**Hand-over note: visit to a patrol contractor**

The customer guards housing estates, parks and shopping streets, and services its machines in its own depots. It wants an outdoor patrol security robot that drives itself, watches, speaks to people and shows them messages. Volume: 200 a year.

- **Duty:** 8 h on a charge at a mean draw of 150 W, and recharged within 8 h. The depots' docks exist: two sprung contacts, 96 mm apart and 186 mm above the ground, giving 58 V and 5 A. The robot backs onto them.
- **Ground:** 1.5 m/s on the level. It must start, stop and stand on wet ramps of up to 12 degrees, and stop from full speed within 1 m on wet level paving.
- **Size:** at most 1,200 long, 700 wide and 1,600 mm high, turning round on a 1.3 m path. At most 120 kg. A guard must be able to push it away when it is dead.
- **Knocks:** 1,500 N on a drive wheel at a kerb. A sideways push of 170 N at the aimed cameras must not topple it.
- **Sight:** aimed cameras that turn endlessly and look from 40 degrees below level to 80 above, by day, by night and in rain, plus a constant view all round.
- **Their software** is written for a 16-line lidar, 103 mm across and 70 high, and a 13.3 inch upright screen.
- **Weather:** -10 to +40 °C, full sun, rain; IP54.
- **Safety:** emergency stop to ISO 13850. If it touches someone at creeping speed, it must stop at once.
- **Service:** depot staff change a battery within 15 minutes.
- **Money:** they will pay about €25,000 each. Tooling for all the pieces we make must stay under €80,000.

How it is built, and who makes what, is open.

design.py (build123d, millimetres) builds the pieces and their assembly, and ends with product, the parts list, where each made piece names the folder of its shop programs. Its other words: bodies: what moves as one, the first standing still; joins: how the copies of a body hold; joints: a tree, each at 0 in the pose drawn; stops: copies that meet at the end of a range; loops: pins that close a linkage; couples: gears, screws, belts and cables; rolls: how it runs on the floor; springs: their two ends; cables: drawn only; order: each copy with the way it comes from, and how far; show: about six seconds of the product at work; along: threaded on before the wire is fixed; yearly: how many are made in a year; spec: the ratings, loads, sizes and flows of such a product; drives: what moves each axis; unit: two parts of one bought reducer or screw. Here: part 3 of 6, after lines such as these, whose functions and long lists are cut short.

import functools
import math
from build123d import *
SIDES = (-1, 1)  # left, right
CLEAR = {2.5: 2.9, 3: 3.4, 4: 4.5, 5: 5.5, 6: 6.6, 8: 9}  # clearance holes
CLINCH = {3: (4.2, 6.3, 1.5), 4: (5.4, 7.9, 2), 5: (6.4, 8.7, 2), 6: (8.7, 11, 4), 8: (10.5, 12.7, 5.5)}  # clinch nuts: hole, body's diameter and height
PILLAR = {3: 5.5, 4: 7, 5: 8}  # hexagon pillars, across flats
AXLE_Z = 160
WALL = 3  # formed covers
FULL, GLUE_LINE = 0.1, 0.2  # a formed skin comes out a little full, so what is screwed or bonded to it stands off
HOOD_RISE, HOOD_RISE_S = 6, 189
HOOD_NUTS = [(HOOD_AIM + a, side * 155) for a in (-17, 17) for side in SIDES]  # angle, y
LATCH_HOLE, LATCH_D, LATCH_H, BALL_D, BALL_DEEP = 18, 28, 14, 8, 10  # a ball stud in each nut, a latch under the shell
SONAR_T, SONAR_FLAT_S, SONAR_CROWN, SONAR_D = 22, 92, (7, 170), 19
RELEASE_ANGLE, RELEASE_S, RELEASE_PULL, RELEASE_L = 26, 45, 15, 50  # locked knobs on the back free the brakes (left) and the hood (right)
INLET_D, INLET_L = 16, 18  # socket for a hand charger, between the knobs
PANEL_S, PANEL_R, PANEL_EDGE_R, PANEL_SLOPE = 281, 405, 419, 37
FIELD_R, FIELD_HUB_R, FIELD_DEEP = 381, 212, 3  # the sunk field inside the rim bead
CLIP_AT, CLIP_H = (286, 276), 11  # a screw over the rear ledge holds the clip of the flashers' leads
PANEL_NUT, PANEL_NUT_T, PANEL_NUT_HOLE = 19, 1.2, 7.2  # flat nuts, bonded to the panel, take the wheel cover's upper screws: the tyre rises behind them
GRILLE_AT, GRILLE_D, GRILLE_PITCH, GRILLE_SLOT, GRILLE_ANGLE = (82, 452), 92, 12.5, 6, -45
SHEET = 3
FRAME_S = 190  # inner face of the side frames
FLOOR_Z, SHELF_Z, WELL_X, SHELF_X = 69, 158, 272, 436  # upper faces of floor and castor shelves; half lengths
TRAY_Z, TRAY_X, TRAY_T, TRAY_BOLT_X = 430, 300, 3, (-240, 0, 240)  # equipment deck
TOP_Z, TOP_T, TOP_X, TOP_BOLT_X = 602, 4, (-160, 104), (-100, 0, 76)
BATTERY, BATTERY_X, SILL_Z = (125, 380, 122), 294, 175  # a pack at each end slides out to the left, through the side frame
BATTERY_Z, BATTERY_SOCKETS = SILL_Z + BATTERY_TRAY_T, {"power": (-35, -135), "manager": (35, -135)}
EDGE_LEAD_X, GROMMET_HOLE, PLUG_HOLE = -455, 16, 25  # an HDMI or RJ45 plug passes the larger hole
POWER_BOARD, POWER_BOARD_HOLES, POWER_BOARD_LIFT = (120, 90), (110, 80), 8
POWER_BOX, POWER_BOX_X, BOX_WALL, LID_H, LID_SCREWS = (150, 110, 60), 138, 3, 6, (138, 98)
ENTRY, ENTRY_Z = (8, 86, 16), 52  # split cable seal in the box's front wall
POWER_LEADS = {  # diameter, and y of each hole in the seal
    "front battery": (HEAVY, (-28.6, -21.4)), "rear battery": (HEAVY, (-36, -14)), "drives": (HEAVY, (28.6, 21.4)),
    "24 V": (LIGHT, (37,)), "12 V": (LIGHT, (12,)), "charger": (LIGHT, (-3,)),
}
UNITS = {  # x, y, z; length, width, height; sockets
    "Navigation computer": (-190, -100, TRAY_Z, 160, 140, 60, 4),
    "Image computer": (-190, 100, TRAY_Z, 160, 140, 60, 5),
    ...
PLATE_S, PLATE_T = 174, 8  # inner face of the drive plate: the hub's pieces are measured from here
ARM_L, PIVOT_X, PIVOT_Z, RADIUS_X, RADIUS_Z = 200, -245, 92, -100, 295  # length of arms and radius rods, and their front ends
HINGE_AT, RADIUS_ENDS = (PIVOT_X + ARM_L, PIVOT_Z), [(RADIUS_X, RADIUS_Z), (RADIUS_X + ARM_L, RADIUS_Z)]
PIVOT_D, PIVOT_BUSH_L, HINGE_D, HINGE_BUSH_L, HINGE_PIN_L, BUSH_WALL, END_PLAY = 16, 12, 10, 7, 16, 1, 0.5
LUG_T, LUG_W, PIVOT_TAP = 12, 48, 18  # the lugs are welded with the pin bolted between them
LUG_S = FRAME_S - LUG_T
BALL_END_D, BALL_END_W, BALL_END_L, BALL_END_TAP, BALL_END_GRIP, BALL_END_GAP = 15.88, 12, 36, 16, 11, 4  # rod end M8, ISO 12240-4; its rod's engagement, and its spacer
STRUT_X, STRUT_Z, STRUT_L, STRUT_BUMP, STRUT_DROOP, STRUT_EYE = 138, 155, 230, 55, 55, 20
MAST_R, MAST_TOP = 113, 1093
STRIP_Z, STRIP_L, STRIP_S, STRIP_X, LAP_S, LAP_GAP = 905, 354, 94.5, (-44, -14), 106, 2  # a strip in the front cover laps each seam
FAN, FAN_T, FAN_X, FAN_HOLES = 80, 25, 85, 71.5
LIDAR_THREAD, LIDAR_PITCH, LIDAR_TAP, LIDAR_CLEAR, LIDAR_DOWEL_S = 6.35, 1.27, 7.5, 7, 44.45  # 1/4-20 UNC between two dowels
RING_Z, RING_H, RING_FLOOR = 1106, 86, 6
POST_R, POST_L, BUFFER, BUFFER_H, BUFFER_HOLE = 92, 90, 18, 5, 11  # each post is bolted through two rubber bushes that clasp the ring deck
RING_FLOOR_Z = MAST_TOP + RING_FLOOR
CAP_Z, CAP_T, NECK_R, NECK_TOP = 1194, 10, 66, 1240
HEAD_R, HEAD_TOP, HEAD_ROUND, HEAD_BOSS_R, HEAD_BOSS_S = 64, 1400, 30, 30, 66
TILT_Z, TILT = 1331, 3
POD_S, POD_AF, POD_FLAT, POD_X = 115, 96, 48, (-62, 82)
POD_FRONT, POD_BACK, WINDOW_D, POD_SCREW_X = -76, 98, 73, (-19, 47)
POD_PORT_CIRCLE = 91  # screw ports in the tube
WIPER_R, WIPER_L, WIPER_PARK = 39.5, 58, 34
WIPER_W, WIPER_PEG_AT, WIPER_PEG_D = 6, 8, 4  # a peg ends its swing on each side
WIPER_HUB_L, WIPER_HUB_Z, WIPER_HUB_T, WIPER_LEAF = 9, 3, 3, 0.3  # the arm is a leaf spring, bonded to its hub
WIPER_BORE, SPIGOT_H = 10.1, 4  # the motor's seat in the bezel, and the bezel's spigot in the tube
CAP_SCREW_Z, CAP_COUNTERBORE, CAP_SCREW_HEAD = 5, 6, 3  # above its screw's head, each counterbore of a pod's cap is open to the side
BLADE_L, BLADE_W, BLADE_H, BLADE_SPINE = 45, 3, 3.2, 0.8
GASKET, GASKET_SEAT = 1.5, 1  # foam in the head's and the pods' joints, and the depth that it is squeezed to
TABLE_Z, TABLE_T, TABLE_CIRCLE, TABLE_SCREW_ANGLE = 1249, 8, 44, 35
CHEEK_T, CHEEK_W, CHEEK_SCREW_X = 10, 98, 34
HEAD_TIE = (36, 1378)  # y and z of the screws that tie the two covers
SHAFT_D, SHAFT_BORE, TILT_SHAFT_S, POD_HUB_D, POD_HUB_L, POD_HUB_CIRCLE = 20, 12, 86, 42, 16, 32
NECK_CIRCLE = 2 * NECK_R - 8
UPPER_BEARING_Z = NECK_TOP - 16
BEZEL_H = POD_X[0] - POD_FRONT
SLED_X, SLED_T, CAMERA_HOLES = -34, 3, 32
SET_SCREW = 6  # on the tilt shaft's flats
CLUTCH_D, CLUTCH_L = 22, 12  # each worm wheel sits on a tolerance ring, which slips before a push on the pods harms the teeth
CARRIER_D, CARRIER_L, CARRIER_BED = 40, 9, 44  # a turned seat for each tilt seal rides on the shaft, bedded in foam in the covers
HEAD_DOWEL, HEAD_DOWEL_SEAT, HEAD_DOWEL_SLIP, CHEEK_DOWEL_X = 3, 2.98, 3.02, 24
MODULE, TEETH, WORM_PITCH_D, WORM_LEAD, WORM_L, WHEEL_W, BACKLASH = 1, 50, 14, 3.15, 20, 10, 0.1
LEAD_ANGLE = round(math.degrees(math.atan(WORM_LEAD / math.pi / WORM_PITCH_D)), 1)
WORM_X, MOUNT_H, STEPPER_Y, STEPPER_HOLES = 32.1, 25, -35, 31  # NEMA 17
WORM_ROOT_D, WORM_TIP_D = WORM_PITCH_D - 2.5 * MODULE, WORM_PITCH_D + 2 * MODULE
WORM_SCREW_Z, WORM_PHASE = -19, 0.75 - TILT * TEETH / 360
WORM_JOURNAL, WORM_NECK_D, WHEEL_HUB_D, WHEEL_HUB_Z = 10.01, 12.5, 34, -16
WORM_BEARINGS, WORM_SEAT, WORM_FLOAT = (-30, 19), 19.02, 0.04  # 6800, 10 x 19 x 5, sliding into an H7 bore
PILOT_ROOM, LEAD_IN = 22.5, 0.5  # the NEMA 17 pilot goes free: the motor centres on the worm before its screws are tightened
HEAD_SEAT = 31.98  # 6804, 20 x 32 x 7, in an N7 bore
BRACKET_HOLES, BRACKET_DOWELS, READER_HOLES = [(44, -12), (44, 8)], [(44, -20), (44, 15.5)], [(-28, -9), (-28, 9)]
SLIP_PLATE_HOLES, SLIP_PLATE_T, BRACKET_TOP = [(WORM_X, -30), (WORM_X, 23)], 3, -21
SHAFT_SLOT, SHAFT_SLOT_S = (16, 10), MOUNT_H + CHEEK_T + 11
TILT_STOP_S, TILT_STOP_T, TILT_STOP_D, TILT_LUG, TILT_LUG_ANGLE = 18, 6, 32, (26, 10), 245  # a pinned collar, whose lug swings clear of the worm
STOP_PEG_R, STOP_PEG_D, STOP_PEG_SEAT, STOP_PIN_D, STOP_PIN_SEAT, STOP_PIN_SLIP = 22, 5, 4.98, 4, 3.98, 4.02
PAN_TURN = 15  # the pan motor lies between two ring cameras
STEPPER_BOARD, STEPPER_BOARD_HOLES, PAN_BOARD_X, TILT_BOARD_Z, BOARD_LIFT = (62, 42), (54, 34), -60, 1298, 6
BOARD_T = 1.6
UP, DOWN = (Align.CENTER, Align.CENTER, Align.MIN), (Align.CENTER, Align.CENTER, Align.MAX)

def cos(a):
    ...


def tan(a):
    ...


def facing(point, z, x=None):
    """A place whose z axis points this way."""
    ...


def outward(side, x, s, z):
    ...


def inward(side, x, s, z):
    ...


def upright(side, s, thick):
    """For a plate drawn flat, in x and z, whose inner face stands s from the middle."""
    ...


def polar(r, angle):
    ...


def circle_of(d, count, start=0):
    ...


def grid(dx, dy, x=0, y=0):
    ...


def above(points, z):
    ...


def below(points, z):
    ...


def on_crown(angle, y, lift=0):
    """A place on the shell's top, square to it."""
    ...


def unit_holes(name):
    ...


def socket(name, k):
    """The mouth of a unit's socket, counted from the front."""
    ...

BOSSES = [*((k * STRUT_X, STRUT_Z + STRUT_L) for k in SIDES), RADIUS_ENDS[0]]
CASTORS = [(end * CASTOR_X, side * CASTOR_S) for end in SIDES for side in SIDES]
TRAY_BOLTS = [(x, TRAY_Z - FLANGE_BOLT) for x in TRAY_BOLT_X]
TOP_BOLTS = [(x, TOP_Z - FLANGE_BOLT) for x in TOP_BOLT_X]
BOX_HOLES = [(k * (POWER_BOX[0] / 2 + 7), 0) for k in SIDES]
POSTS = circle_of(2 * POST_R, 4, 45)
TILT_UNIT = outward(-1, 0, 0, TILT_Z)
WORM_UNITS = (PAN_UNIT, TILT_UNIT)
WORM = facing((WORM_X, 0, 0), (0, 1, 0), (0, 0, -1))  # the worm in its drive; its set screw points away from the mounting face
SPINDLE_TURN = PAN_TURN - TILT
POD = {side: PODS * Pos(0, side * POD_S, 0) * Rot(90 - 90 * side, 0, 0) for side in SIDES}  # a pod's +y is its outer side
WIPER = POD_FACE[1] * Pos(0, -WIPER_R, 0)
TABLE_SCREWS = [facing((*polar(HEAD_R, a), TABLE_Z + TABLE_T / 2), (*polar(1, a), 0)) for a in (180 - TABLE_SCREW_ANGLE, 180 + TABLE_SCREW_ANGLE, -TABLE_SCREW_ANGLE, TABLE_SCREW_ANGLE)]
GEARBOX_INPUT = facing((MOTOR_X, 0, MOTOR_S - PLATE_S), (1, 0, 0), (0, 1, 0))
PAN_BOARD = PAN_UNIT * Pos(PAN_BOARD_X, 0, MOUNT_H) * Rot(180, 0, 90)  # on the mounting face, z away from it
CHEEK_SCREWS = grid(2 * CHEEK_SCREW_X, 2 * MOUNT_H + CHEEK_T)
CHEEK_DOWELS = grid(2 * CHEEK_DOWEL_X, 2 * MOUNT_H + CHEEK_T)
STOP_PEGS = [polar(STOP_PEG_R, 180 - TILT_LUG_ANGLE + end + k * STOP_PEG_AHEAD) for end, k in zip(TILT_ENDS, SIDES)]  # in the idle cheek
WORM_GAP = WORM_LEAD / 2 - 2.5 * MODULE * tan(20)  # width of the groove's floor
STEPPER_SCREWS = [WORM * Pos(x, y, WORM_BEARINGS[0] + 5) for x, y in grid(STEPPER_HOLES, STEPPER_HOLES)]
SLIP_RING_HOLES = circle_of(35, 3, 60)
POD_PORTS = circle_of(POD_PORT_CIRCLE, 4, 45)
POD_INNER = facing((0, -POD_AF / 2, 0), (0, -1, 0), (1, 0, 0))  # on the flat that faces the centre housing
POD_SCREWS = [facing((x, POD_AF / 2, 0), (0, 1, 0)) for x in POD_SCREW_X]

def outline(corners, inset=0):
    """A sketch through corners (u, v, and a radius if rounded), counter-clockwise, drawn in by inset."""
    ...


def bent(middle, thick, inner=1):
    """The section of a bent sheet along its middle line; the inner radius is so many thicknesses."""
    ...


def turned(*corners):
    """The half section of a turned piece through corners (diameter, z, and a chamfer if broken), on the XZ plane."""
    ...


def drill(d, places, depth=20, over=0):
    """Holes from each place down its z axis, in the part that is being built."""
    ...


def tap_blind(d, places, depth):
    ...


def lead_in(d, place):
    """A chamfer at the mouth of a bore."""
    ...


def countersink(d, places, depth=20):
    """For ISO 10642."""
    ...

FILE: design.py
# ---------------------------------------------------------------- head


def make_cap():
    """The white lid of the camera ring carries the whole head."""
    turn = Rot(0, 0, PAN_TURN)
    with BuildPart() as cap:
        revolve(turned((HEAD_SEAT, 0, 0.5), (2 * MAST_R + 2, 0, 0.5), (2 * MAST_R + 2, CAP_T - 5), (2 * MAST_R - 4, CAP_T - 1), (2 * MAST_R - 14, CAP_T), (115.9, CAP_T), (115.9, CAP_T + 2, 0.5), (28, CAP_T + 2), (28, 7), (HEAD_SEAT, 7)))
        drill(CLEAR[4], [turn * at for at in below(circle_of(NECK_CIRCLE, 4), 0)])
        drill(4, [turn * at for at in below(BRACKET_HOLES, 0)])
        drill(3, [turn * at for at in below(READER_HOLES, 0)])
        drill(HEAD_DOWEL_SEAT, [turn * at for at in below(BRACKET_DOWELS, 0)])
        tap_blind(5, below(POSTS, 0), 6.5)
        tap_blind(3, [Pos(0, 0, -CAP_Z) * PAN_BOARD * Pos(*p) for p in grid(*STEPPER_BOARD_HOLES)], 7)
    return cap.part


def make_neck():
    high, seat = NECK_TOP - CAP_Z - CAP_T, UPPER_BEARING_Z - CAP_Z - CAP_T
    with BuildPart() as neck:
        revolve(turned((116, 0, 0.5), (2 * NECK_R + 8, 0), (2 * NECK_R + 8, 1), (2 * NECK_R + 2, 4), (2 * NECK_R, 8), (2 * NECK_R, high, 2), (40, high, 0.8), (40, seat + 8), (HEAD_SEAT, seat + 8, 0.5), (HEAD_SEAT, seat), (28, seat), (28, seat - 3), (116, seat - 3)))
        tap_blind(4, below(circle_of(NECK_CIRCLE, 4), 0), 9)
    return neck.part


def shaft_flat(z, length):
    """A flat for a set screw on the +x side of a shaft along z, in the part that is being built."""
    with Locations((SHAFT_D / 2 - 1, 0, z)):
        Box(5, SHAFT_D, length, align=(Align.MIN, Align.CENTER, Align.CENTER), mode=Mode.SUBTRACT)


def make_pan_spindle():
    """z = 0 is the cap's underside."""
    hub, shoulder, top, d = WHEEL_HUB_Z - MOUNT_H, UPPER_BEARING_Z + 7 - CAP_Z, TABLE_Z - CAP_Z, SHAFT_D - 0.02
    with BuildPart() as spindle:
        revolve(turned((SHAFT_BORE, hub - 4, 0.5), (d, hub - 4, 0.8), (d, hub - 1.3), (19, hub - 1.3), (19, hub), (d, hub), (d, -1.3), (19, -1.3), (19, 0), (d, 0), (d, shoulder), (23, shoulder), (25, shoulder + 2),  # DIN 471 groove
                       (25, top - 6), (58, top - 6, 0.5), (58, top, 0.5), (d, top), (d, top + 4, 0.5), (SHAFT_BORE, top + 4, 0.5)))
        countersink(4, below(circle_of(TABLE_CIRCLE, 4, 45), top - 6), 6)
    return spindle.part


def make_pan_table():
    d = 2 * (HEAD_R - WALL) - 0.1
    with BuildPart() as table:
        revolve(turned((SHAFT_D, 0, 0.5), (d, 0, 0.5), (d, TABLE_T, 0.5), (SHAFT_D, TABLE_T, 0.5)))
        drill(4, above(circle_of(TABLE_CIRCLE, 4, SPINDLE_TURN + 45), TABLE_T))
        drill(CLEAR[4], above(CHEEK_SCREWS, TABLE_T))
        drill(HEAD_DOWEL_SLIP, above(CHEEK_DOWELS, TABLE_T))
        tap_blind(3, [Pos(0, 0, -TABLE_Z) * at * Pos(0, 0, -WALL) for at in TABLE_SCREWS], 8)
    return table.part


def make_tilt_cheek():
    """About the tilt axis, z outward from the inner face. One carries the worm drive, the other the board and the stop pegs."""
    foot = TABLE_Z + TABLE_T - TILT_Z
    with BuildPart() as cheek:
        with BuildSketch():
            add(outline([(-CHEEK_W / 2, foot), (CHEEK_W / 2, foot), (CHEEK_W / 2, 26, 8), (-CHEEK_W / 2, 26, 8)]))
            with Locations((0, foot + 12)):  # cable way
                SlotOverall(36, 14, mode=Mode.SUBTRACT)
        extrude(amount=CHEEK_T)
        drill(28, [Pos(0, 0, CHEEK_T)])
        drill(HEAD_SEAT, [Pos(0, 0, CHEEK_T)], 7)
        lead_in(HEAD_SEAT, Pos(0, 0, CHEEK_T))
        drill(HEAD_DOWEL_SEAT, above(BRACKET_DOWELS, CHEEK_T))
        drill(STOP_PEG_SEAT, above(STOP_PEGS, CHEEK_T))
        drill(4, above(BRACKET_HOLES, CHEEK_T))
        drill(3, above(READER_HOLES + grid(*STEPPER_BOARD_HOLES, 0, TILT_BOARD_Z - TILT_Z), CHEEK_T))
        tap_blind(4, [facing((k * CHEEK_SCREW_X, foot, CHEEK_T / 2), (0, -1, 0)) for k in SIDES], 9.5)
        dowels = [facing((k * CHEEK_DOWEL_X, foot, CHEEK_T / 2), (0, -1, 0)) for k in SIDES]
        drill(HEAD_DOWEL_SEAT, dowels, 7)
        drill(2.8, dowels, 8)
    return cheek.part


def make_tilt_shaft():
    clip, d = MOUNT_H + CHEEK_T, SHAFT_D - 0.02
    half = [(d, clip), (19, clip), (19, clip + 1.3), (d, clip + 1.3), (d, TILT_SHAFT_S, 0.8), (SHAFT_BORE, TILT_SHAFT_S, 0.5)]  # DIN 471 groove
    with BuildPart() as shaft:
        revolve(turned(*half, *[(c[0], -c[1], *c[2:]) for c in half[::-1]], (d, WHEEL_HUB_Z - 1.3), (19, WHEEL_HUB_Z - 1.3), (19, WHEEL_HUB_Z), (d, WHEEL_HUB_Z)))
        for z in (-TILT_SHAFT_S + POD_HUB_L / 2, TILT_SHAFT_S - POD_HUB_L / 2):
            shaft_flat(z, 8)
        with BuildSketch(Plane.YZ):  # the pods' leads go in here
            with Locations((0, SHAFT_SLOT_S)):
                SlotOverall(*SHAFT_SLOT, rotation=90)
        extrude(amount=SHAFT_D, mode=Mode.SUBTRACT)
        drill(STOP_PIN_SLIP, [facing((0, 0, -TILT_STOP_S - TILT_STOP_T / 2), (-1, 0, 0))])
    return shaft.part


def make_tilt_stop():
    """When a hand slips the clutch, its lug meets a peg before the pods' leads come taut. Pin and pegs bear 20 N m, or 200 N at a pod's end."""
    with BuildPart() as stop:
        with BuildSketch():
            Circle(TILT_STOP_D / 2)
            with Locations(Rot(0, 0, TILT_LUG_ANGLE)):
                RectangleRounded(*TILT_LUG, 1.5, align=(Align.MIN, Align.CENTER))
        extrude(amount=-TILT_STOP_T)
        drill(SHAFT_D, [Pos()])
        drill(STOP_PIN_SEAT, [facing((0, 0, -TILT_STOP_T / 2), (-1, 0, 0))])
    return stop.part


def make_shaft_sleeve():
    """Lines the tilt shaft's slot, where the leads bend as the pods tilt."""
    length, width = SHAFT_SLOT
    with BuildPart() as sleeve:
        with BuildSketch(Plane.YZ):
            SlotOverall(length, width, rotation=90)
            SlotOverall(length - 2, width - 2, rotation=90, mode=Mode.SUBTRACT)
        extrude(amount=SHAFT_D)
        Cylinder(SHAFT_D / 2 + 1, 2 * length, mode=Mode.INTERSECT)
        Cylinder(SHAFT_BORE / 2 - 0.4, 2 * length, mode=Mode.SUBTRACT)
    return sleeve.part


def make_worm_blank():
    """The motor's shaft goes into its lower end."""
    near, far, half, relief = WORM_BEARINGS[0] + 5, WORM_BEARINGS[1], WORM_L / 2, WORM_ROOT_D - 0.3
    with BuildPart() as blank:
        revolve(turned((5, near - 5, 0.3), (WORM_JOURNAL, near - 5, 0.4), (WORM_JOURNAL, near), (WORM_NECK_D, near), (WORM_NECK_D, -half - 5.5), (relief, -half - 5.5), (relief, -half), (WORM_TIP_D, -half), (WORM_TIP_D, half), (relief, half),
                       (relief, far), (WORM_JOURNAL, far), (WORM_JOURNAL, far + 5, 0.4), (0, far + 5), (0, -8.6), (4.8, -9.5), (4.8, -10.2), (5, -10.2)))
        drill(3, [facing((0, 0, WORM_SCREW_Z), (-1, 0, 0))], 10)
    return blank.part


def make_worm():
    """Single start, right hand."""
    flare = 2.4 * MODULE * tan(20)
    with BuildPart() as groove:
        with BuildSketch(Plane.XZ):
            Polygon((WORM_ROOT_D / 2, -WORM_GAP / 2), (WORM_ROOT_D / 2 + 2.4 * MODULE, -WORM_GAP / 2 - flare), (WORM_ROOT_D / 2 + 2.4 * MODULE, WORM_GAP / 2 + flare), (WORM_ROOT_D / 2, WORM_GAP / 2), align=None)
        with BuildLine():
            Helix(WORM_LEAD, WORM_LEAD, WORM_ROOT_D / 2)
        sweep(is_frenet=True)
    with BuildPart() as worm:
        add(make_worm_blank())
        for k in range(-4, 4):
            add(Pos(0, 0, (k + WORM_PHASE) * WORM_LEAD) * groove.part, mode=Mode.SUBTRACT)
    return worm.part


def make_wheel_blank():
    tip_d = TEETH * MODULE / cos(LEAD_ANGLE) + 2 * MODULE
    with BuildPart() as blank:
        revolve(turned((SHAFT_D, WHEEL_HUB_Z + CLUTCH_L), (CLUTCH_D, WHEEL_HUB_Z + CLUTCH_L), (CLUTCH_D, WHEEL_HUB_Z, 0.3), (WHEEL_HUB_D, WHEEL_HUB_Z, 0.5),
                       (WHEEL_HUB_D, -WHEEL_W / 2), (tip_d, -WHEEL_W / 2), (tip_d, WHEEL_W / 2), (SHAFT_D, WHEEL_W / 2)))
    return blank.part


def make_worm_wheel():
    pitch_r = TEETH * MODULE / cos(LEAD_ANGLE) / 2
    base_r, tip_r, root_r = pitch_r * cos(20), pitch_r + MODULE, pitch_r - 1.25 * MODULE
    involute = lambda r: math.degrees(math.tan(a := math.acos(base_r / r)) - a)
    half = lambda r: 90 / TEETH - math.degrees(BACKLASH / 2 / pitch_r) + involute(pitch_r) - involute(r)
    twist = math.degrees(WHEEL_W * tan(LEAD_ANGLE) / pitch_r)
    with BuildSketch() as teeth:
        with BuildLine():
            for k in range(TEETH):
                a = 360 * k / TEETH - twist / 2
                for way in SIDES:
                    ThreePointArc(*[polar(r, a + way * half(r)) for r in (root_r, pitch_r, tip_r)])
                Line(polar(tip_r, a - half(tip_r)), polar(tip_r, a + half(tip_r)))
                Line(polar(root_r, a + half(root_r)), polar(root_r, a + 360 / TEETH - half(root_r)))
        make_face()
    with BuildPart() as wheel:
        add(Solid.extrude_linear_with_rotation((Pos(0, 0, -WHEEL_W / 2) * teeth.sketch).face(), (0, 0, 0), (0, 0, WHEEL_W), twist))
        drill(SHAFT_D, [Pos(0, 0, WHEEL_W)], 30)
        drill(CLUTCH_D, [Pos(0, 0, WHEEL_HUB_Z + CLUTCH_L)])
        add(make_wheel_blank().split(Plane.XY.offset(-WHEEL_W / 2), Keep.BOTTOM))
    return wheel.part


def make_worm_bracket():
    """A foot with a bearing wall at each end; the thicker wall carries the motor."""
    near, far, inner, outer = WORM_BEARINGS[0] + 5, WORM_BEARINGS[1], WORM_X - 12.5, WORM_X + 21
    with BuildPart() as bracket:
        with BuildSketch(Plane.XY.offset(MOUNT_H)):
            add(outline([(WORM_X - 21, STEPPER_Y), (outer, STEPPER_Y), (outer, far + 8), (inner, far + 8), (inner, near, 6.5), (WORM_X - 21, near)]))
        extrude(amount=-6)
        with BuildSketch(Plane.XY.offset(MOUNT_H)):
            with Locations((WORM_X, (STEPPER_Y + near) / 2)):
                Rectangle(42, near - STEPPER_Y)
            with Locations((WORM_X, far + 4)):
                Rectangle(25, 8)
        extrude(amount=BRACKET_TOP - MOUNT_H)
        mouth = WORM * Pos(0, 0, STEPPER_Y) * Rot(180, 0, 0)
        drill(PILOT_ROOM, [mouth], 2.5)
        lead_in(WORM_SEAT, mouth * Pos(0, 0, -2.5))
        drill(WORM_SEAT, [mouth], far + 5 - STEPPER_Y)
        drill(15, [mouth], 70)
        drill(CLEAR[3], STEPPER_SCREWS, 10)
        drill(CLEAR[4], above(BRACKET_HOLES, MOUNT_H), 6)
        drill(HEAD_DOWEL_SLIP, above(BRACKET_DOWELS, MOUNT_H), 6)
        tap_blind(3, below(SLIP_PLATE_HOLES, BRACKET_TOP), 6)
    return bracket.part


def make_bearing_retainer():
    """Between the motor's pilot and the outer ring of the worm's bearing; it is faced to suit its drive, which sets the worm's end float."""
    with BuildPart() as ring:
        revolve(turned((15, 0), (18.9, 0), (18.9, 3 - WORM_FLOAT, 0.3), (15, 3 - WORM_FLOAT)))
    return ring.part


def make_stepper_case():
    with BuildPart() as case:
        Box(42.3, 42.3, 34, align=DOWN)
        chamfer(case.edges().filter_by(Axis.Z), 4.5)
        Cylinder(10.98, 2, align=UP)
        with Locations((0, 21, -29)):  # socket
            Box(16, 10, 8)
        drill(5.2, [Pos(0, 0, 2)], 33)
        drill(22, [Pos(0, 0, -8)], 17)
        drill(3, above(grid(STEPPER_HOLES, STEPPER_HOLES), 0), 4.5)
    return case.part


def make_stepper_rotor():
    with BuildPart() as rotor:
        revolve(turned((0, -30), (4.99, -30), (4.99, -24.8), (21.6, -24.8), (21.6, -8.2), (4.99, -8.2), (4.99, 24, 0.3), (0, 24)))
        with Locations((2, 0, 9)):  # D flat
            Box(2, 6, 16, align=(Align.MIN, Align.CENTER, Align.MIN), mode=Mode.SUBTRACT)
    return rotor.part

def make_encoder_ring():
    """Its hub is the worm wheel's shoulder."""
    with BuildPart() as ring:
        revolve(turned((SHAFT_D + 0.04, WHEEL_W / 2, 0.3), (26, WHEEL_W / 2), (26, 10), (36, 10), (36, 18), (SHAFT_D + 0.04, 18, 0.3)))
    return ring.part


def make_encoder_reader():
    with BuildPart() as reader:
        with Locations((-18.5, 0, MOUNT_H)):
            Box(15, 26, 15, align=(Align.MAX, Align.CENTER, Align.MAX))
        drill(CLEAR[3], below(READER_HOLES, MOUNT_H - 15))
        drill(6, below(READER_HOLES, MOUNT_H - 15), 9)
    return reader.part


def make_slip_ring_plate():
    with BuildPart() as plate:
        with BuildSketch():
            add(outline([(-24, -23, 12), (WORM_X + 6, STEPPER_Y - 1, 4), (WORM_X + 6, 29, 4), (-24, 23, 12)]))
        extrude(amount=-SLIP_PLATE_T)
        drill(15, [Pos()])
        drill(3, above(SLIP_RING_HOLES, 0))
        drill(CLEAR[3], above(SLIP_PLATE_HOLES, 0))
    return plate.part


def make_slip_ring_stator():
    with BuildPart() as stator:
        revolve(turned((8.2, 0), (44, 0), (44, -2.5), (22, -2.5), (22, -26, 1), (0, -26), (0, -22), (14, -22), (14, -4), (8.2, -4)))
        drill(CLEAR[3], above(SLIP_RING_HOLES, 0), 2.5)
        with Locations((0, 0, -26)):  # socket
            Box(14, 12, 3, align=UP, mode=Mode.SUBTRACT)
    return stator.part


def make_slip_ring_rotor():
    with BuildPart() as rotor:
        revolve(turned((0, -21.8), (13.6, -21.8), (13.6, -4.2), (8, -4.2), (8, 5), (SHAFT_BORE - 0.06, 5), (SHAFT_BORE - 0.06, 13, 0.5), (0, 13)))
    return rotor.part


def head_seam(low, high):
    """The inner two thirds of the housing's wall where its halves meet, between two levels."""
    arch_of = lambda inset: outline([(inset - HEAD_R, NECK_TOP), (HEAD_R - inset, NECK_TOP), *((k * (HEAD_R - inset), HEAD_TOP - inset, HEAD_ROUND - inset) for k in (1, -1))])
    with BuildSketch() as sketch:
        add(arch_of(1))
        add(arch_of(WALL), mode=Mode.SUBTRACT)
        with Locations((0, low)):
            Rectangle(2 * HEAD_R, high - low, align=(Align.CENTER, Align.MIN), mode=Mode.INTERSECT)
    return Plane.YZ.offset(-GASKET_SEAT) * sketch.sketch


def make_head_top_seal():
    """From one shaft seal over the top to the other."""
    with BuildPart() as seal:
        extrude(head_seam(TILT_Z + CARRIER_BED / 2, HEAD_TOP), GASKET, dir=(1, 0, 0))
    return seal.part


def make_head_side_seal():
    """From the pan table up to a shaft seal."""
    with BuildPart() as seal:
        extrude(head_seam(TABLE_Z + TABLE_T, TILT_Z - CARRIER_BED / 2).faces().sort_by(Axis.Y)[0], GASKET, dir=(1, 0, 0))
    return seal.part


def make_seal_carrier():
    with BuildPart() as carrier:
        revolve(turned((SHAFT_D + 0.1, 0, 0.3), (CARRIER_D, 0, 0.3), (CARRIER_D, CARRIER_L, 0.3), (35, CARRIER_L, LEAD_IN), (35, CARRIER_L - 7), (SHAFT_D + 0.1, CARRIER_L - 7)))  # DIN 3760, 35 H8
    return carrier.part


def head_cover(end):
    """The front (-1) or rear (1) half of the centre housing; z = 0 is the floor."""
    seal = HEAD_BOSS_S - 9
    ties = [facing((0, side * HEAD_TIE[0], HEAD_TIE[1]), (-end, 0, 0)) for side in SIDES]
    dome = lambda inset, z0: Plane.XZ * outline([(0, z0), (HEAD_R - inset, z0), (HEAD_R - inset, HEAD_TOP - inset, HEAD_ROUND - inset), (0, HEAD_TOP - inset)])
    with BuildPart() as room:
        revolve(dome(WALL, NECK_TOP))
        with Locations(*[outward(side, 0, seal - 4.5, TILT_Z) for side in SIDES]):
            Cylinder(CARRIER_BED / 2 + WALL, 12, align=UP, mode=Mode.SUBTRACT)
        with Locations(*ties):
            Cylinder(5, 140, mode=Mode.SUBTRACT)
    with BuildPart() as cover:
        revolve(dome(0, NECK_TOP + 1))
        with Locations(outward(1, 0, 0, TILT_Z)):
            Cylinder(HEAD_BOSS_R, 2 * HEAD_BOSS_S)
        add(room.part, mode=Mode.SUBTRACT)
        drill(24, [outward(1, 0, HEAD_BOSS_S, TILT_Z)], 2 * HEAD_BOSS_S)
        drill(CARRIER_BED, [outward(side, 0, seal + 7.3, TILT_Z) for side in SIDES], CARRIER_L + 0.6)  # seal carriers
        split(bisect_by=Plane.YZ, keep=Keep.TOP if end > 0 else Keep.BOTTOM)
        countersink(3, [at for at in TABLE_SCREWS if at.position.X * end > 0], 5)
        if end < 0:
            extrude(head_seam(TABLE_Z + TABLE_T, HEAD_TOP), GASKET, dir=(1, 0, 0), mode=Mode.SUBTRACT)  # seat of the seals
            drill(4, ties, 4)  # heat-set inserts
            drill(3.2, ties, 8)
        else:
            drill(CLEAR[3], ties, 70)
            drill(6.5, [at * Pos(0, 0, -6) for at in ties], 70)
    return cover.part


def make_head_front_cover():
    return head_cover(-1)


def make_head_rear_cover():
    return head_cover(1)


def octagon(inset=0):
    a, f = POD_AF / 2, POD_FLAT / 2
    return outline([(u, v, 6) for u, v in ((a, -f), (a, f), (f, a), (-f, a), (-a, f), (-a, -f), (-f, -a), (f, -a))], inset)


def pod_section():
    with BuildSketch() as sketch:
        add(octagon())
        add(octagon(WALL), mode=Mode.SUBTRACT)
        with Locations(*POD_PORTS):
            Circle(3.5)
    return sketch.sketch


def make_pod_tube():
    with BuildPart() as tube:
        extrude(Plane.YZ.offset(POD_X[0]) * pod_section(), POD_X[1] - POD_X[0], dir=(1, 0, 0))
        drill(SHAFT_D + 0.5, [POD_INNER], WALL)
        countersink(3, [POD_INNER * Pos(*p) for p in circle_of(POD_HUB_CIRCLE, 4, 45)] + POD_SCREWS, WALL)
        tap_blind(3, [facing((POD_X[1], y, z), (1, 0, 0)) for y, z in POD_PORTS], 9)
    return tube.part


def make_pod_hub():
    with BuildPart() as hub:
        revolve(turned((SHAFT_D, 0, 0.5), (POD_HUB_D, 0, 0.5), (POD_HUB_D, -POD_HUB_L, 0.5), (SHAFT_D, -POD_HUB_L, 0.5)))
        tap_blind(3, above(circle_of(POD_HUB_CIRCLE, 4, 45), 0), 8)
        drill(SET_SCREW, [facing((0, 0, -POD_HUB_L / 2), (-1, 0, 0))], 25)
    return hub.part


def pod_spigot():
    with BuildPart() as spigot:
        with BuildSketch():
            add(octagon(WALL + 0.2))
            add(octagon(WALL + 2.2), mode=Mode.SUBTRACT)
            with Locations(*POD_PORTS):
                Circle(5, mode=Mode.SUBTRACT)
        extrude(amount=-SPIGOT_H)
    return spigot.part


@functools.cache
def make_pod_bezel():
    """z runs forward from the tube's end, y up."""
    with BuildPart() as bezel:
        extrude(octagon(), BEZEL_H, dir=(0, 0, 1))
        revolve(turned((60, 0), (110, 0), (106, 3), (89, BEZEL_H), (WINDOW_D, BEZEL_H), (WINDOW_D, BEZEL_H - 3), (60, BEZEL_H - 3)), mode=Mode.INTERSECT)
        add(pod_spigot())
        with BuildPart():  # visor
            revolve(turned((82, BEZEL_H - 1), (88, BEZEL_H - 1), (88, BEZEL_H + 9), (82, BEZEL_H + 9)))
            extrude(Plane.YZ * outline([(16, BEZEL_H - 1), (50, BEZEL_H - 1), (50, BEZEL_H + 8), (34, BEZEL_H + 8, 6)]), 50, both=True, mode=Mode.INTERSECT)
    return bezel.part


def make_wiper_bezel():
    with BuildPart() as bezel:
        add(make_pod_bezel())
        drill(WIPER_BORE, below([(0, -WIPER_R)], 0), 6)  # the wiper's motor
        with Locations((0, -WIPER_R)):  # the spigot is left open beside it
            Box(WIPER_BORE + 2, 2 * WIPER_BORE, SPIGOT_H, align=DOWN, mode=Mode.SUBTRACT)
        drill(5.4, below([(0, -WIPER_R)], 6), 2)  # O-ring 3 x 1.5
        drill(3.3, above([(0, -WIPER_R)], BEZEL_H))
        with Locations(*[Pos(0, -WIPER_R, BEZEL_H) * Rot(0, 0, 90 + k * (90 - WIPER_PARK)) * Pos(WIPER_PEG_AT, k * (WIPER_W + WIPER_PEG_D + GLUE_LINE) / 2) for k in SIDES]):
            Cylinder(WIPER_PEG_D / 2, 6, align=UP)
    return bezel.part


def pod_room():
    with BuildSketch() as sketch:
        add(octagon(7))
        with Locations(*POD_PORTS):
            Circle(6, mode=Mode.SUBTRACT)
    return sketch.sketch


def gasket_seat(inset=0):
    """Inside the cap's lip, and round the bosses that stop on the tube."""
    with BuildSketch() as sketch:
        add(octagon(1.1 + inset))
        with Locations(*POD_PORTS):
            Circle(2.7 + inset, mode=Mode.SUBTRACT)
    return sketch.sketch


def make_pod_gasket():
    with BuildPart() as gasket:
        extrude(gasket_seat(0.1) - pod_room(), GASKET, dir=(0, 0, 1))
    return gasket.part


def make_pod_cap():
    """z runs back from the tube's end."""
    high = POD_BACK - POD_X[1]
    with BuildPart() as cap:
        loft([(Pos(0, 0, z) * octagon(inset)).face() for z, inset in ((0, 0), (5, 0.5), (12, 2.5), (high, 5.5))], ruled=True)
        extrude(pod_room(), high - WALL, dir=(0, 0, 1), mode=Mode.SUBTRACT)
        extrude(gasket_seat(), GASKET_SEAT, dir=(0, 0, 1), mode=Mode.SUBTRACT)
        drill(CLEAR[3], above(POD_PORTS, high))
        drill(CAP_COUNTERBORE, above(POD_PORTS, high), high - CAP_SCREW_Z)
        with BuildSketch(Plane.XY.offset(CAP_SCREW_Z + CAP_SCREW_HEAD)):
            with PolarLocations(POD_PORT_CIRCLE / 2, 4, 45):
                Rectangle(CAP_COUNTERBORE, CAP_COUNTERBORE, align=(Align.MIN, Align.CENTER))
        extrude(amount=high, mode=Mode.SUBTRACT)
    return cap.part


def make_camera_sled():
    y = POD_AF / 2 - WALL - SLED_T / 2
    with BuildPart() as sled:
        extrude(bent([(SLED_X, -22), (SLED_X, y), (POD_SCREW_X[1] + 10, y)], SLED_T), 20.5, both=True)
        front = facing((SLED_X - SLED_T / 2, 0, 0), (-1, 0, 0), (0, 1, 0))
        drill(31, [front], SLED_T)
        drill(CLEAR[2.5], [front * Pos(*p) for p in grid(CAMERA_HOLES, CAMERA_HOLES)], SLED_T)
        drill(3, POD_SCREWS, 6)
    return sled.part


def make_camera_boards():
    """Sensor and video boards, 38 square, on four brass pillars; z forward from the sled's back."""
    with BuildPart() as boards:
        with Locations((0, 0, -30), (0, 0, -46), (0, 0, -62)):
            Box(38, 38, BOARD_T, align=DOWN)
        with Locations(*grid(CAMERA_HOLES, CAMERA_HOLES)):
            Cylinder(2.4, 63, align=DOWN)
        with Locations((0, 0, -62 - BOARD_T)):
            Box(22, 12, 6, align=DOWN)
        drill(2.5, above(grid(CAMERA_HOLES, CAMERA_HOLES), 0), 6)
    return boards.part


def make_camera_lens():
    with BuildPart() as lens:
        revolve(turned((0, -30), (22, -30), (22, -18), (30, -18), (30, 34, 1), (24, 34), (0, 32)))
    return lens.part


def make_illuminator():
    """Eight infrared LEDs under lenses round the left camera, and a tube to the glass that keeps their light out of it."""
    with BuildPart() as lamp:
        revolve(turned((31, 2), (59.7, 2), (59.7, 6), (33, 6), (33, BEZEL_H - 3.2), (31, BEZEL_H - 3.2)))
        with Locations(*above(circle_of(46.5, 8), 6)):
            Cone(4, 6, 4, align=UP)
    return lamp.part


def make_wiper_motor():
    with BuildPart() as motor:
        Cylinder(5, 32, align=DOWN)
        drill(3.1, [Pos()], 6)
    return motor.part


def make_wiper_shaft():
    with BuildPart() as shaft:
        revolve(turned((0, -5.9), (3, -5.9), (3, 15), (0, 15)))
        with Locations((1, 0, BEZEL_H + WIPER_HUB_Z - 6)):  # the hub stops on the flat's end
            Box(2, 4, 7, align=(Align.MIN, Align.CENTER, Align.MIN), mode=Mode.SUBTRACT)
    return shaft.part


def make_wiper_hub():
    with BuildPart() as hub:
        with BuildSketch():
            Circle(4.5)
            with Locations((WIPER_HUB_L / 2, 0)):
                SlotCenterToCenter(WIPER_HUB_L, WIPER_W)
            with BuildSketch(mode=Mode.SUBTRACT):  # D hole
                Circle(1.55)
                with Locations((2.05, 0)):
                    Rectangle(2, 4, mode=Mode.SUBTRACT)
        extrude(amount=WIPER_HUB_T)
    return hub.part


def make_wiper_arm():
    """A leaf of 0.6 N/mm that presses the middle of the blade's spine with 0.9 N, which drags with 0.03 N m on dry glass; z = 0 is the glass."""
    root, tip, middle = WIPER_HUB_Z + WIPER_HUB_T + WIPER_LEAF / 2, BLADE_H + BLADE_SPINE + WIPER_LEAF / 2, WIPER_L - BLADE_L / 2
    with BuildPart() as arm:
        extrude(Plane.XZ * bent([(2.5, root), (WIPER_HUB_L + 3, root), (middle - 4, tip), (middle + 4, tip)], WIPER_LEAF, 5), WIPER_W / 2, both=True)
    return arm.part


def make_wiper_spine():
    """Bonded along the rubber's whole back. Under 0.02 N/mm its ends give 0.01, of the lip's 0.2."""
    with BuildPart() as spine:
        with BuildSketch(Plane.XY.offset(BLADE_H)):
            with Locations((WIPER_L - BLADE_L / 2, 0)):
                Rectangle(BLADE_L, BLADE_W)
        extrude(amount=BLADE_SPINE)
    return spine.part


def make_wiper_blade():
    """Back, neck and lip; the lip is 0.2 longer than the gap, and lies over on its neck."""
    half = [(0.2, -0.2), (0.7, 1.4), (0.25, 1.4), (0.25, 2.2), (BLADE_W / 2, 2.2), (BLADE_W / 2, BLADE_H)]
    with BuildPart() as blade:
        with BuildSketch(Plane.YZ.offset(WIPER_L - BLADE_L)):
            Polygon(*half, *[(-y, z) for y, z in half[::-1]], align=None)
        extrude(amount=BLADE_L)
    return blade.part


def board(size, holes):
    with BuildPart() as bare:
        Box(*size, BOARD_T, align=UP)
        drill(3.2, above(grid(*holes), BOARD_T))
    return bare.part


def make_power_board():
    return board(POWER_BOARD, POWER_BOARD_HOLES)


def make_stepper_board():
    return board(STEPPER_BOARD, STEPPER_BOARD_HOLES)


def make_window_gasket():
    return ring(64.4, WINDOW_D, 3)  # stretched over a glass of 66


# ---------------------------------------------------------------- other bought parts

def ring(bore, d, high):
    with BuildPart() as part:
        Cylinder(d / 2, high, align=UP)
        if bore:
            Cylinder(bore / 2, high, align=UP, mode=Mode.SUBTRACT)
    return part.part


def inner_ring(bore, d, wide):
    return ring(bore, bore + 0.32 * (d - bore), wide)


def outer_ring(bore, d, wide):
    return ring(bore + 0.32 * (d - bore) + 0.5, d, wide)


def shaft_seal(bore, d):
    with BuildPart() as seal:
        revolve(turned((bore + 3, 0), (d, 0, 0.5), (d, 7, 0.5), (d - 4, 7), (d - 4, 2), (bore + 4.5, 2), (bore + 4.5, 6.5), (bore + 3, 6.5), (bore, 5), (bore + 3, 2)))
    return seal.part


def shaft_circlip(groove, wide, lug):
    """DIN 471, as it sits in its groove."""
    inner, across = groove / 2, 0.1 * groove + 1.9
    with BuildPart() as clip:
        with BuildSketch():
            with Locations((0, 0.2 * wide)):
                Circle(inner + 0.8 * wide)
            Rectangle(2 * across + 4, inner + lug, align=(Align.CENTER, Align.MAX))
            Circle(inner + lug, mode=Mode.INTERSECT)
            Circle(inner, mode=Mode.SUBTRACT)
            Rectangle(2 * across - 4, groove, align=(Align.CENTER, Align.MAX), mode=Mode.SUBTRACT)
            with Locations(*[(k * across, -math.sqrt((inner + lug - 2) ** 2 - across**2)) for k in SIDES]):
                Circle(1, mode=Mode.SUBTRACT)
        extrude(amount=1.2)
    return clip.part


def make_hub_circlip():
    """DIN 472, 52 x 2."""
    with BuildPart() as clip:
        with BuildSketch():
            Circle(27.5)
            with Locations((0, -0.9)):
                Circle(23.7, mode=Mode.SUBTRACT)
            with Locations((0, -23.2)):
                Rectangle(18, 5.6)
            Rectangle(7.6, 55, align=(Align.CENTER, Align.MAX), mode=Mode.SUBTRACT)
            with Locations(*[(k * 6.3, -22.6) for k in SIDES]):
                Circle(1.25, mode=Mode.SUBTRACT)
        extrude(amount=2)
    return clip.part


def hex_socket(top, across, deep):
    with BuildSketch() as sketch:
        RegularPolygon(across / 2, 6, major_radius=False)
    extrude(Pos(0, 0, top) * sketch.sketch, deep, dir=(0, 0, -1), mode=Mode.SUBTRACT)


@functools.cache
def cap_screw(d, length):
    head, key = {2.5: (4.5, 2), 3: (5.5, 2.5), 4: (7, 3), 5: (8.5, 4), 6: (10, 5), LIDAR_THREAD: (9.5, 4.76), 8: (13, 6)}[d]
    with BuildPart() as screw:
        revolve(turned((0, -length), (d, -length, 0.1 * d), (d, 0), (head, 0), (head, d, 0.08 * d), (0, d)))
        hex_socket(d, key, 0.55 * d)
    return screw.part


@functools.cache
def button_screw(d, length):
    head, key = {3: (5.7, 2), 4: (7.6, 2.5), 5: (9.5, 3), 6: (10.5, 4)}[d]
    with BuildPart() as screw:
        revolve(turned((0, -length), (d, -length, 0.1 * d), (d, 0), (head, 0), (head, 0.08 * d), (0.82 * head, 0.33 * d), (0.48 * head, 0.55 * d), (0, 0.55 * d)))
        hex_socket(0.55 * d, key, 0.35 * d)
    return screw.part


@functools.cache
def sunk_screw(d, length):
    with BuildPart() as screw:
        revolve(turned((0, -length), (d, -length, 0.1 * d), (d, -0.62 * d), (2.24 * d, 0), (0, 0)))
        hex_socket(0, {3: 2, 4: 2.5}[d], 0.4 * d)
    return screw.part


def set_screw(d, length):
    with BuildPart() as screw:
        revolve(turned((0, -length), (d, -length, 0.12 * d), (d, 0), (0, 0)))
        hex_socket(0, d / 2, 0.5 * d)
    return screw.part


def threaded_rod(d, length):
    with BuildPart() as rod:
        revolve(turned((0, -length), (d, -length, 0.1 * d), (d, 0, 0.1 * d), (0, 0)))
    return rod.part


def shoulder_screw(d, length, thread, reach, head, high):
    with BuildPart() as screw:
        revolve(turned((0, -reach), (thread, -reach, 0.8), (thread, 0), (d - 0.02, 0), (d - 0.02, length), (head, length), (head, length + high, 0.6), (0, length + high)))
        hex_socket(length + high, d / 2, 0.6 * high)
    return screw.part


@functools.cache
def nut(d, across, high):
    with BuildPart() as part:
        with BuildSketch():
            RegularPolygon(across / 2, 6, major_radius=False)
            Circle(d / 2, mode=Mode.SUBTRACT)
        extrude(amount=high)
    return part.part


@functools.cache
def standoff(d, length, stud, across=None):
    with BuildPart() as part:
        with BuildSketch():
            RegularPolygon((across or PILLAR[d]) / 2, 6, major_radius=False)
        extrude(amount=length)
        Cylinder(d / 2, stud, align=DOWN)
        drill(d, [Pos(0, 0, length)], min(length - 1, 3 * d))
    return part.part


def make_unit(name):
    """A cased electronic unit with screw ears at its ends, ribs on its sides and its sockets on top."""
    x, y, z, length, width, high, count = UNITS[name]
    with BuildPart() as unit:
        Box(length, width, high, align=UP)
        with Locations(*[(0, side * width / 2, h) for side in SIDES for h in range(10, high - 4, 8)]):
            Box(length, 6, 3, mode=Mode.SUBTRACT)
        Box(length + 26, width - 8, 2, align=UP)
        drill(CLEAR[4], above([(u - x, v - y) for u, v in unit_holes(name)], 2))
        with Locations(*[(socket(name, k)[0] - x, 0, high) for k in range(count)]):
            Box(9, 14, 6, align=UP)
    return unit.part


def make_battery():
    with BuildPart() as battery:
        Box(*BATTERY, align=UP)
        fillet(battery.edges(), 6)
        with Locations(*above(BATTERY_SOCKETS.values(), BATTERY[2])):
            Box(22, 36, 8, align=UP)
        with Locations((0, -BATTERY[1] / 2, BATTERY[2] - 35)):  # grip
            Box(90, 40, 28, mode=Mode.SUBTRACT)
    return battery.part


def box_half(high):
    """The power box's base or lid, with a boss in each corner."""
    length, width, _ = POWER_BOX
    with BuildPart() as half:
        with BuildSketch():
            RectangleRounded(length, width, 6)
        extrude(amount=high)
        with BuildSketch(Plane.XY.offset(BOX_WALL)):
            Rectangle(length - 2 * BOX_WALL, width - 2 * BOX_WALL)
            with Locations(*grid(*LID_SCREWS)):
                Circle(4.5, mode=Mode.SUBTRACT)
        extrude(amount=high, mode=Mode.SUBTRACT)
    return half.part


def make_power_box():
    length, _, high = POWER_BOX
    with BuildPart() as box:
        add(box_half(high))
        Box(length + 26, 40, 2, align=UP)
        with Locations(*grid(*POWER_BOARD_HOLES)):
            Cylinder(4, POWER_BOARD_LIFT, align=UP)
        with Locations((-length / 2, 0, ENTRY_Z)):
            Box(*ENTRY, mode=Mode.SUBTRACT)
        drill(CLEAR[4], above(BOX_HOLES, 2))
        drill(3, above(grid(*POWER_BOARD_HOLES), POWER_BOARD_LIFT), 6)
        drill(4, above(grid(*LID_SCREWS), high), 10)
    return box.part


def make_power_box_lid():
    with BuildPart() as lid:
        add(box_half(LID_H))
        drill(CLEAR[4], above(grid(*LID_SCREWS), LID_H))
    return lid.part


def make_cable_entry():
    with BuildPart() as entry:
        Box(*ENTRY)
        for d, holes in POWER_LEADS.values():
            drill(d, [facing((ENTRY[0] / 2, y, 0), (1, 0, 0)) for y in holes])
    return entry.part


def make_fan():
    with BuildPart() as fan:
        with BuildSketch():
            RectangleRounded(FAN, FAN, 4)
        extrude(amount=2.5)
        Cylinder(FAN / 2 - 0.5, FAN_T, align=UP)
        drill(FAN - 4, [Pos(0, 0, FAN_T)], FAN_T)
        Cylinder(16, FAN_T, align=UP)
        with Locations(*[Rot(0, 0, 72 * k) * Pos(26.5, 0, FAN_T / 2) * Rot(45, 0, 0) for k in range(5)]):
            Box(24, 20, 1.2)
        drill(4.3, above(grid(FAN_HOLES, FAN_HOLES), 2.5))
    return fan.part


def make_release_body():
    with BuildPart() as release:
        revolve(turned((0, -RELEASE_L), (20, -RELEASE_L), (20, -13), (22, -13), (22, 0), (29, 0), (29, 4, 1), (12.2, 4), (12.2, -32), (0, -32)))
    return release.part


def make_release_knob():
    with BuildPart() as knob:
        revolve(turned((0, -31.9), (12, -31.9), (12, 14), (30, 16), (30, 24, 2), (0, 24)))
        with Locations((0, 0, 24)):  # keyway
            Box(8, 2, 6, align=DOWN, mode=Mode.SUBTRACT)
    return knob.part


def make_hood_stud():
    """z = 0 is the shell's outer face."""
    with BuildPart() as stud:
        with BuildSketch():
            RegularPolygon(3.5, 6, major_radius=False)
        extrude(amount=-2.5)
        revolve(turned((0, -BALL_DEEP), (4, -BALL_DEEP), (4, 5, 0.4), (0, 5)))
        with Locations((0, 0, -BALL_DEEP)):
            Sphere(BALL_D / 2)
    return stud.part


def make_hood_latch():
    """Its sprung jaws shut behind the stud's ball, and its cable draws them open."""
    top = -WALL - GLUE_LINE
    with BuildPart() as latch:
        revolve(turned((0, top - LATCH_H), (LATCH_D, top - LATCH_H, 1), (LATCH_D, top), (LATCH_HOLE, top), (BALL_D - 0.7, 1.8 - BALL_DEEP), (0, 1.8 - BALL_DEEP)))
        with Locations((0, 0, -BALL_DEEP)):
            Sphere(BALL_D / 2 + 0.1, mode=Mode.SUBTRACT)
    return latch.part


def make_loudspeaker():
    """z = 0 is the front of its frame; the magnet lies toward +z."""
    with BuildPart() as speaker:
        with BuildSketch():
            RectangleRounded(102, 102, 10)
        extrude(amount=2)
        revolve(turned((0, 2), (94, 2), (56, 22), (60, 22), (60, 37), (0, 37)))
        revolve(turned((0, 0), (88, 0), (26, 16), (0, 12)), mode=Mode.SUBTRACT)
        drill(4.2, above(grid(82, 82), 2))
    return speaker.part


def make_stop_button_body():
    with BuildPart() as button:
        revolve(turned((0, -47), (21, -47), (21, -13), (22, -13), (22, 0), (29.5, 0), (29.5, 11, 1), (18.3, 11), (18.3, 5), (0, 5)))
    return button.part


def make_stop_button_head():
    with BuildPart() as head:
        revolve(turned((0, 10), (18, 10), (18, 24), (40, 26), (40, 32), (34, 37), (18, 39), (0, 39)))
    return head.part


def make_power_button():
    with BuildPart() as button:
        revolve(turned((0, -26), (14, -26), (14, -14), (16, -14), (16, 0), (18, 0), (18, 1, 0.4), (13, 1), (13, 1.5, 0.3), (0, 1.5)))
    return button.part


def make_aerial():
    with BuildPart() as aerial:
        revolve(turned((0, -14), (12, -14, 0.5), (12, 0), (22, 0), (22, 12, 2.5), (0, 12)))
    return aerial.part


def make_sonar():
    with BuildPart() as sonar:
        revolve(turned((0, -20), (SONAR_D - 0.1, -20, 1), (SONAR_D - 0.1, 0), (23, 0), (21, 2), (15, 2), (15, 1.5), (0, 1.5)))
    return sonar.part


def make_bonding_nut():
    with BuildPart() as part:
        Cylinder(9, HOOD_RISE - 0.1, align=UP)
        drill(4, below([(0, 0)], 0), HOOD_RISE)
    return part.part


def flanged_bush(d, length):
    """Its flange's underside lies on z = 0."""
    bore, seat = d + 0.04, d + 2 * BUSH_WALL
    with BuildPart() as bush:
        revolve(turned((bore, BUSH_WALL - length), (seat, BUSH_WALL - length, 0.3), (seat, 0), (d + 8, 0), (d + 8, BUSH_WALL), (bore, BUSH_WALL)))
    return bush.part


def make_cover_nut():
    """Its flange lies on the panel's back, z = 0, and its collar stands in the panel's hole."""
    collar = PANEL_NUT_HOLE - GLUE_LINE
    with BuildPart() as part:
        revolve(turned((5, -WALL), (collar, -WALL), (collar, 0), (PANEL_NUT, 0), (PANEL_NUT, PANEL_NUT_T), (5, PANEL_NUT_T)))
    return part.part


def make_lead_clip():
    with BuildPart() as clip:
        with BuildSketch():
            RectangleRounded(15, 10, 2)
        extrude(amount=CLIP_H)
        with Locations((0, 0, 8)):  # for a cable tie
            Box(15, 5, 2, mode=Mode.SUBTRACT)
        drill(4, below([(0, 0)], 0), 6)
    return clip.part


def make_charge_socket():
    """With its cap on."""
    with BuildPart() as inlet:
        revolve(turned((0, -INLET_L), (12, -INLET_L), (12, -10), (INLET_D, -10), (INLET_D, 0), (21, 0), (21, 2), (19, 2), (19, 11, 1), (0, 11)))
    return inlet.part


def make_isolator_plate():
    """z = 0 is the deck's face; the sleeves of a pair meet in its middle, and so set the squeeze."""
    with BuildPart() as plate:
        revolve(turned((5.3, -RING_FLOOR / 2), (7.5, -RING_FLOOR / 2), (7.5, BUFFER_H - 1.5), (BUFFER, BUFFER_H - 1.5), (BUFFER, BUFFER_H), (5.3, BUFFER_H)))
    return plate.part


def make_isolator_rubber():
    """Squeezed by 0.5."""
    with BuildPart() as bush:
        revolve(turned((7.5, -2.8), (BUFFER_HOLE, -2.8, 0.4), (BUFFER_HOLE, -0.5), (BUFFER, -0.5), (BUFFER, BUFFER_H - 1.5), (7.5, BUFFER_H - 1.5)))
    return bush.part


@functools.cache
def clinch_nut(d):
    hole, across, high = CLINCH[d]
    with BuildPart() as part:
        revolve(turned((d, -0.9), (hole, -0.9), (hole, 0), (across, 0), (across, high), (d, high)))
    return part.part


def make_clinch_stud():
    with BuildPart() as stud:
        revolve(turned((0, 0), (6, 0), (6, 25, 0.6), (0, 25)))
    return stud.part


def o_ring(bore, cord):
    with BuildPart() as part:
        Torus((bore + cord) / 2, cord / 2)
    return part.part


def grommet(wall, hole=GROMMET_HOLE):
    """Its groove takes a wall from z = 0 down."""
    with BuildPart() as part:
        revolve(turned((hole - 4, -wall - 2, 0.5), (hole + 2.4, -wall - 2, 1), (hole + 2.4, -wall), (hole, -wall), (hole, 0), (hole + 5, 0), (hole + 5, 2, 1), (hole - 4, 2, 0.5)))
    return part.part


def insert(d, length):
    with BuildPart() as part:
        revolve(turned((d, -length), (d + 1, -length), (d + 1, 0), (d, 0)))
    return part.part


def dowel(d, length):
    with BuildPart() as part:
        revolve(turned((0, 0), (d, 0, 0.1 * d), (d, length, 0.1 * d), (0, length)))
    return part.part


def make_tapping_screw():
    with BuildPart() as screw:
        revolve(turned((0, -9.5), (3.5, -9.5, 1), (3.5, 0), (6.6, 0), (6.6, 2.9, 1), (0, 2.9)))
        with Locations((0, 0, 2.9)):
            Box(3.6, 0.9, 1.6, align=DOWN, mode=Mode.SUBTRACT)
            Box(0.9, 3.6, 1.6, align=DOWN, mode=Mode.SUBTRACT)
    return screw.part


# ---------------------------------------------------------------- where the copies stand; left before right, pan before tilt

HERE = [Location()]
FLIP = Rot(180, 0, 0)
HUBS = [outward(side, 0, PLATE_S, AXLE_Z) for side in SIDES]
SERVOS = [hub * GEARBOX_INPUT * Rot(0, 0, 90 + 90 * side) for hub, side in zip(HUBS, SIDES)]
STRUTS = [(side, k * STRUT_X) for side in SIDES for k in SIDES]
STRUT_S = PLATE_S - STRUT_EYE / 2
RADIUS_S = PLATE_S - BALL_END_GAP - BALL_END_W / 2
BALL_SEATS = [inward(side, x, PLATE_S, z) for x, z in RADIUS_ENDS for side in SIDES]  # on the chassis, then on the carrier
BALL_ENDS = [facing((x, side * RADIUS_S, z), (end, 0, 0), (0, 0, 1)) for side in SIDES for end, (x, z) in zip(SIDES, RADIUS_ENDS)]
TILT_STOP = TILT_UNIT * Rot(0, 0, -TILT) * Pos(0, 0, -TILT_STOP_S)
SWIVELS = above(CASTORS, SHELF_Z - SHEET)
SPEAKERS = [inward(side, GRILLE_AT[0], PANEL_S - FIELD_DEEP - WALL, GRILLE_AT[1]) for side in SIDES]
DECK_BOLTS = [(side, x, z, thick) for bolts, thick in ((TRAY_BOLTS, TRAY_T), (TOP_BOLTS, TOP_T)) for side in SIDES for x, z in bolts]
POWER = Pos(POWER_BOX_X, 0, FLOOR_Z)
STRIPS = [Pos(0, 0, STRIP_Z) * Rot(90 - 90 * side, 0, 0) for side in SIDES]
LATCHES = [on_crown(*p) for p in HOOD_NUTS]
BUFFERS = above(POSTS, RING_FLOOR_Z) + below(POSTS, MAST_TOP)
CHEEKS = [facing((0, side * MOUNT_H, TILT_Z), (0, side, 0), (-side, 0, 0)) for side in SIDES]
WORMS = [unit * WORM for unit in WORM_UNITS]
POD_HUBS = [POD[side] * POD_INNER * Pos(0, 0, -WALL) for side in SIDES]
POD_BACKS = [POD[side] * facing((POD_X[1], 0, 0), (1, 0, 0), (0, 1, 0)) for side in SIDES]
CAMERAS = [POD[side] * facing((SLED_X + SLED_T / 2, 0, 0), (-1, 0, 0), (0, 1, 0)) for side in SIDES]
WIPER_PARKED = WIPER * Rot(0, 0, 180 - WIPER_PARK)
PAN_BEARINGS = [Pos(0, 0, CAP_Z), Pos(0, 0, UPPER_BEARING_Z)]
SLIP_RING_SEAT = BRACKET_TOP - SLIP_PLATE_T


def each(frames, places):
    return [frame * at for frame in frames for at in places]


def lifted(frames, *heights):
    return each(frames, [Pos(0, 0, h) for h in heights])


def on_sides(points, s):
    return [outward(side, x, s, z) for side in SIDES for x, z in points]


def radial_screw(r, z):
    return facing((r, 0, z), (1, 0, 0))


PLACES = {
    "Bottom deck": HERE,
    "Side frame": [upright(side, FRAME_S, SHEET) for side in SIDES],
    "Pivot lug": [Pos(PIVOT_X, 0, PIVOT_Z) * upright(side, LUG_S, LUG_T) for side in SIDES],
    "Strut boss": on_sides(BOSSES, PLATE_S),
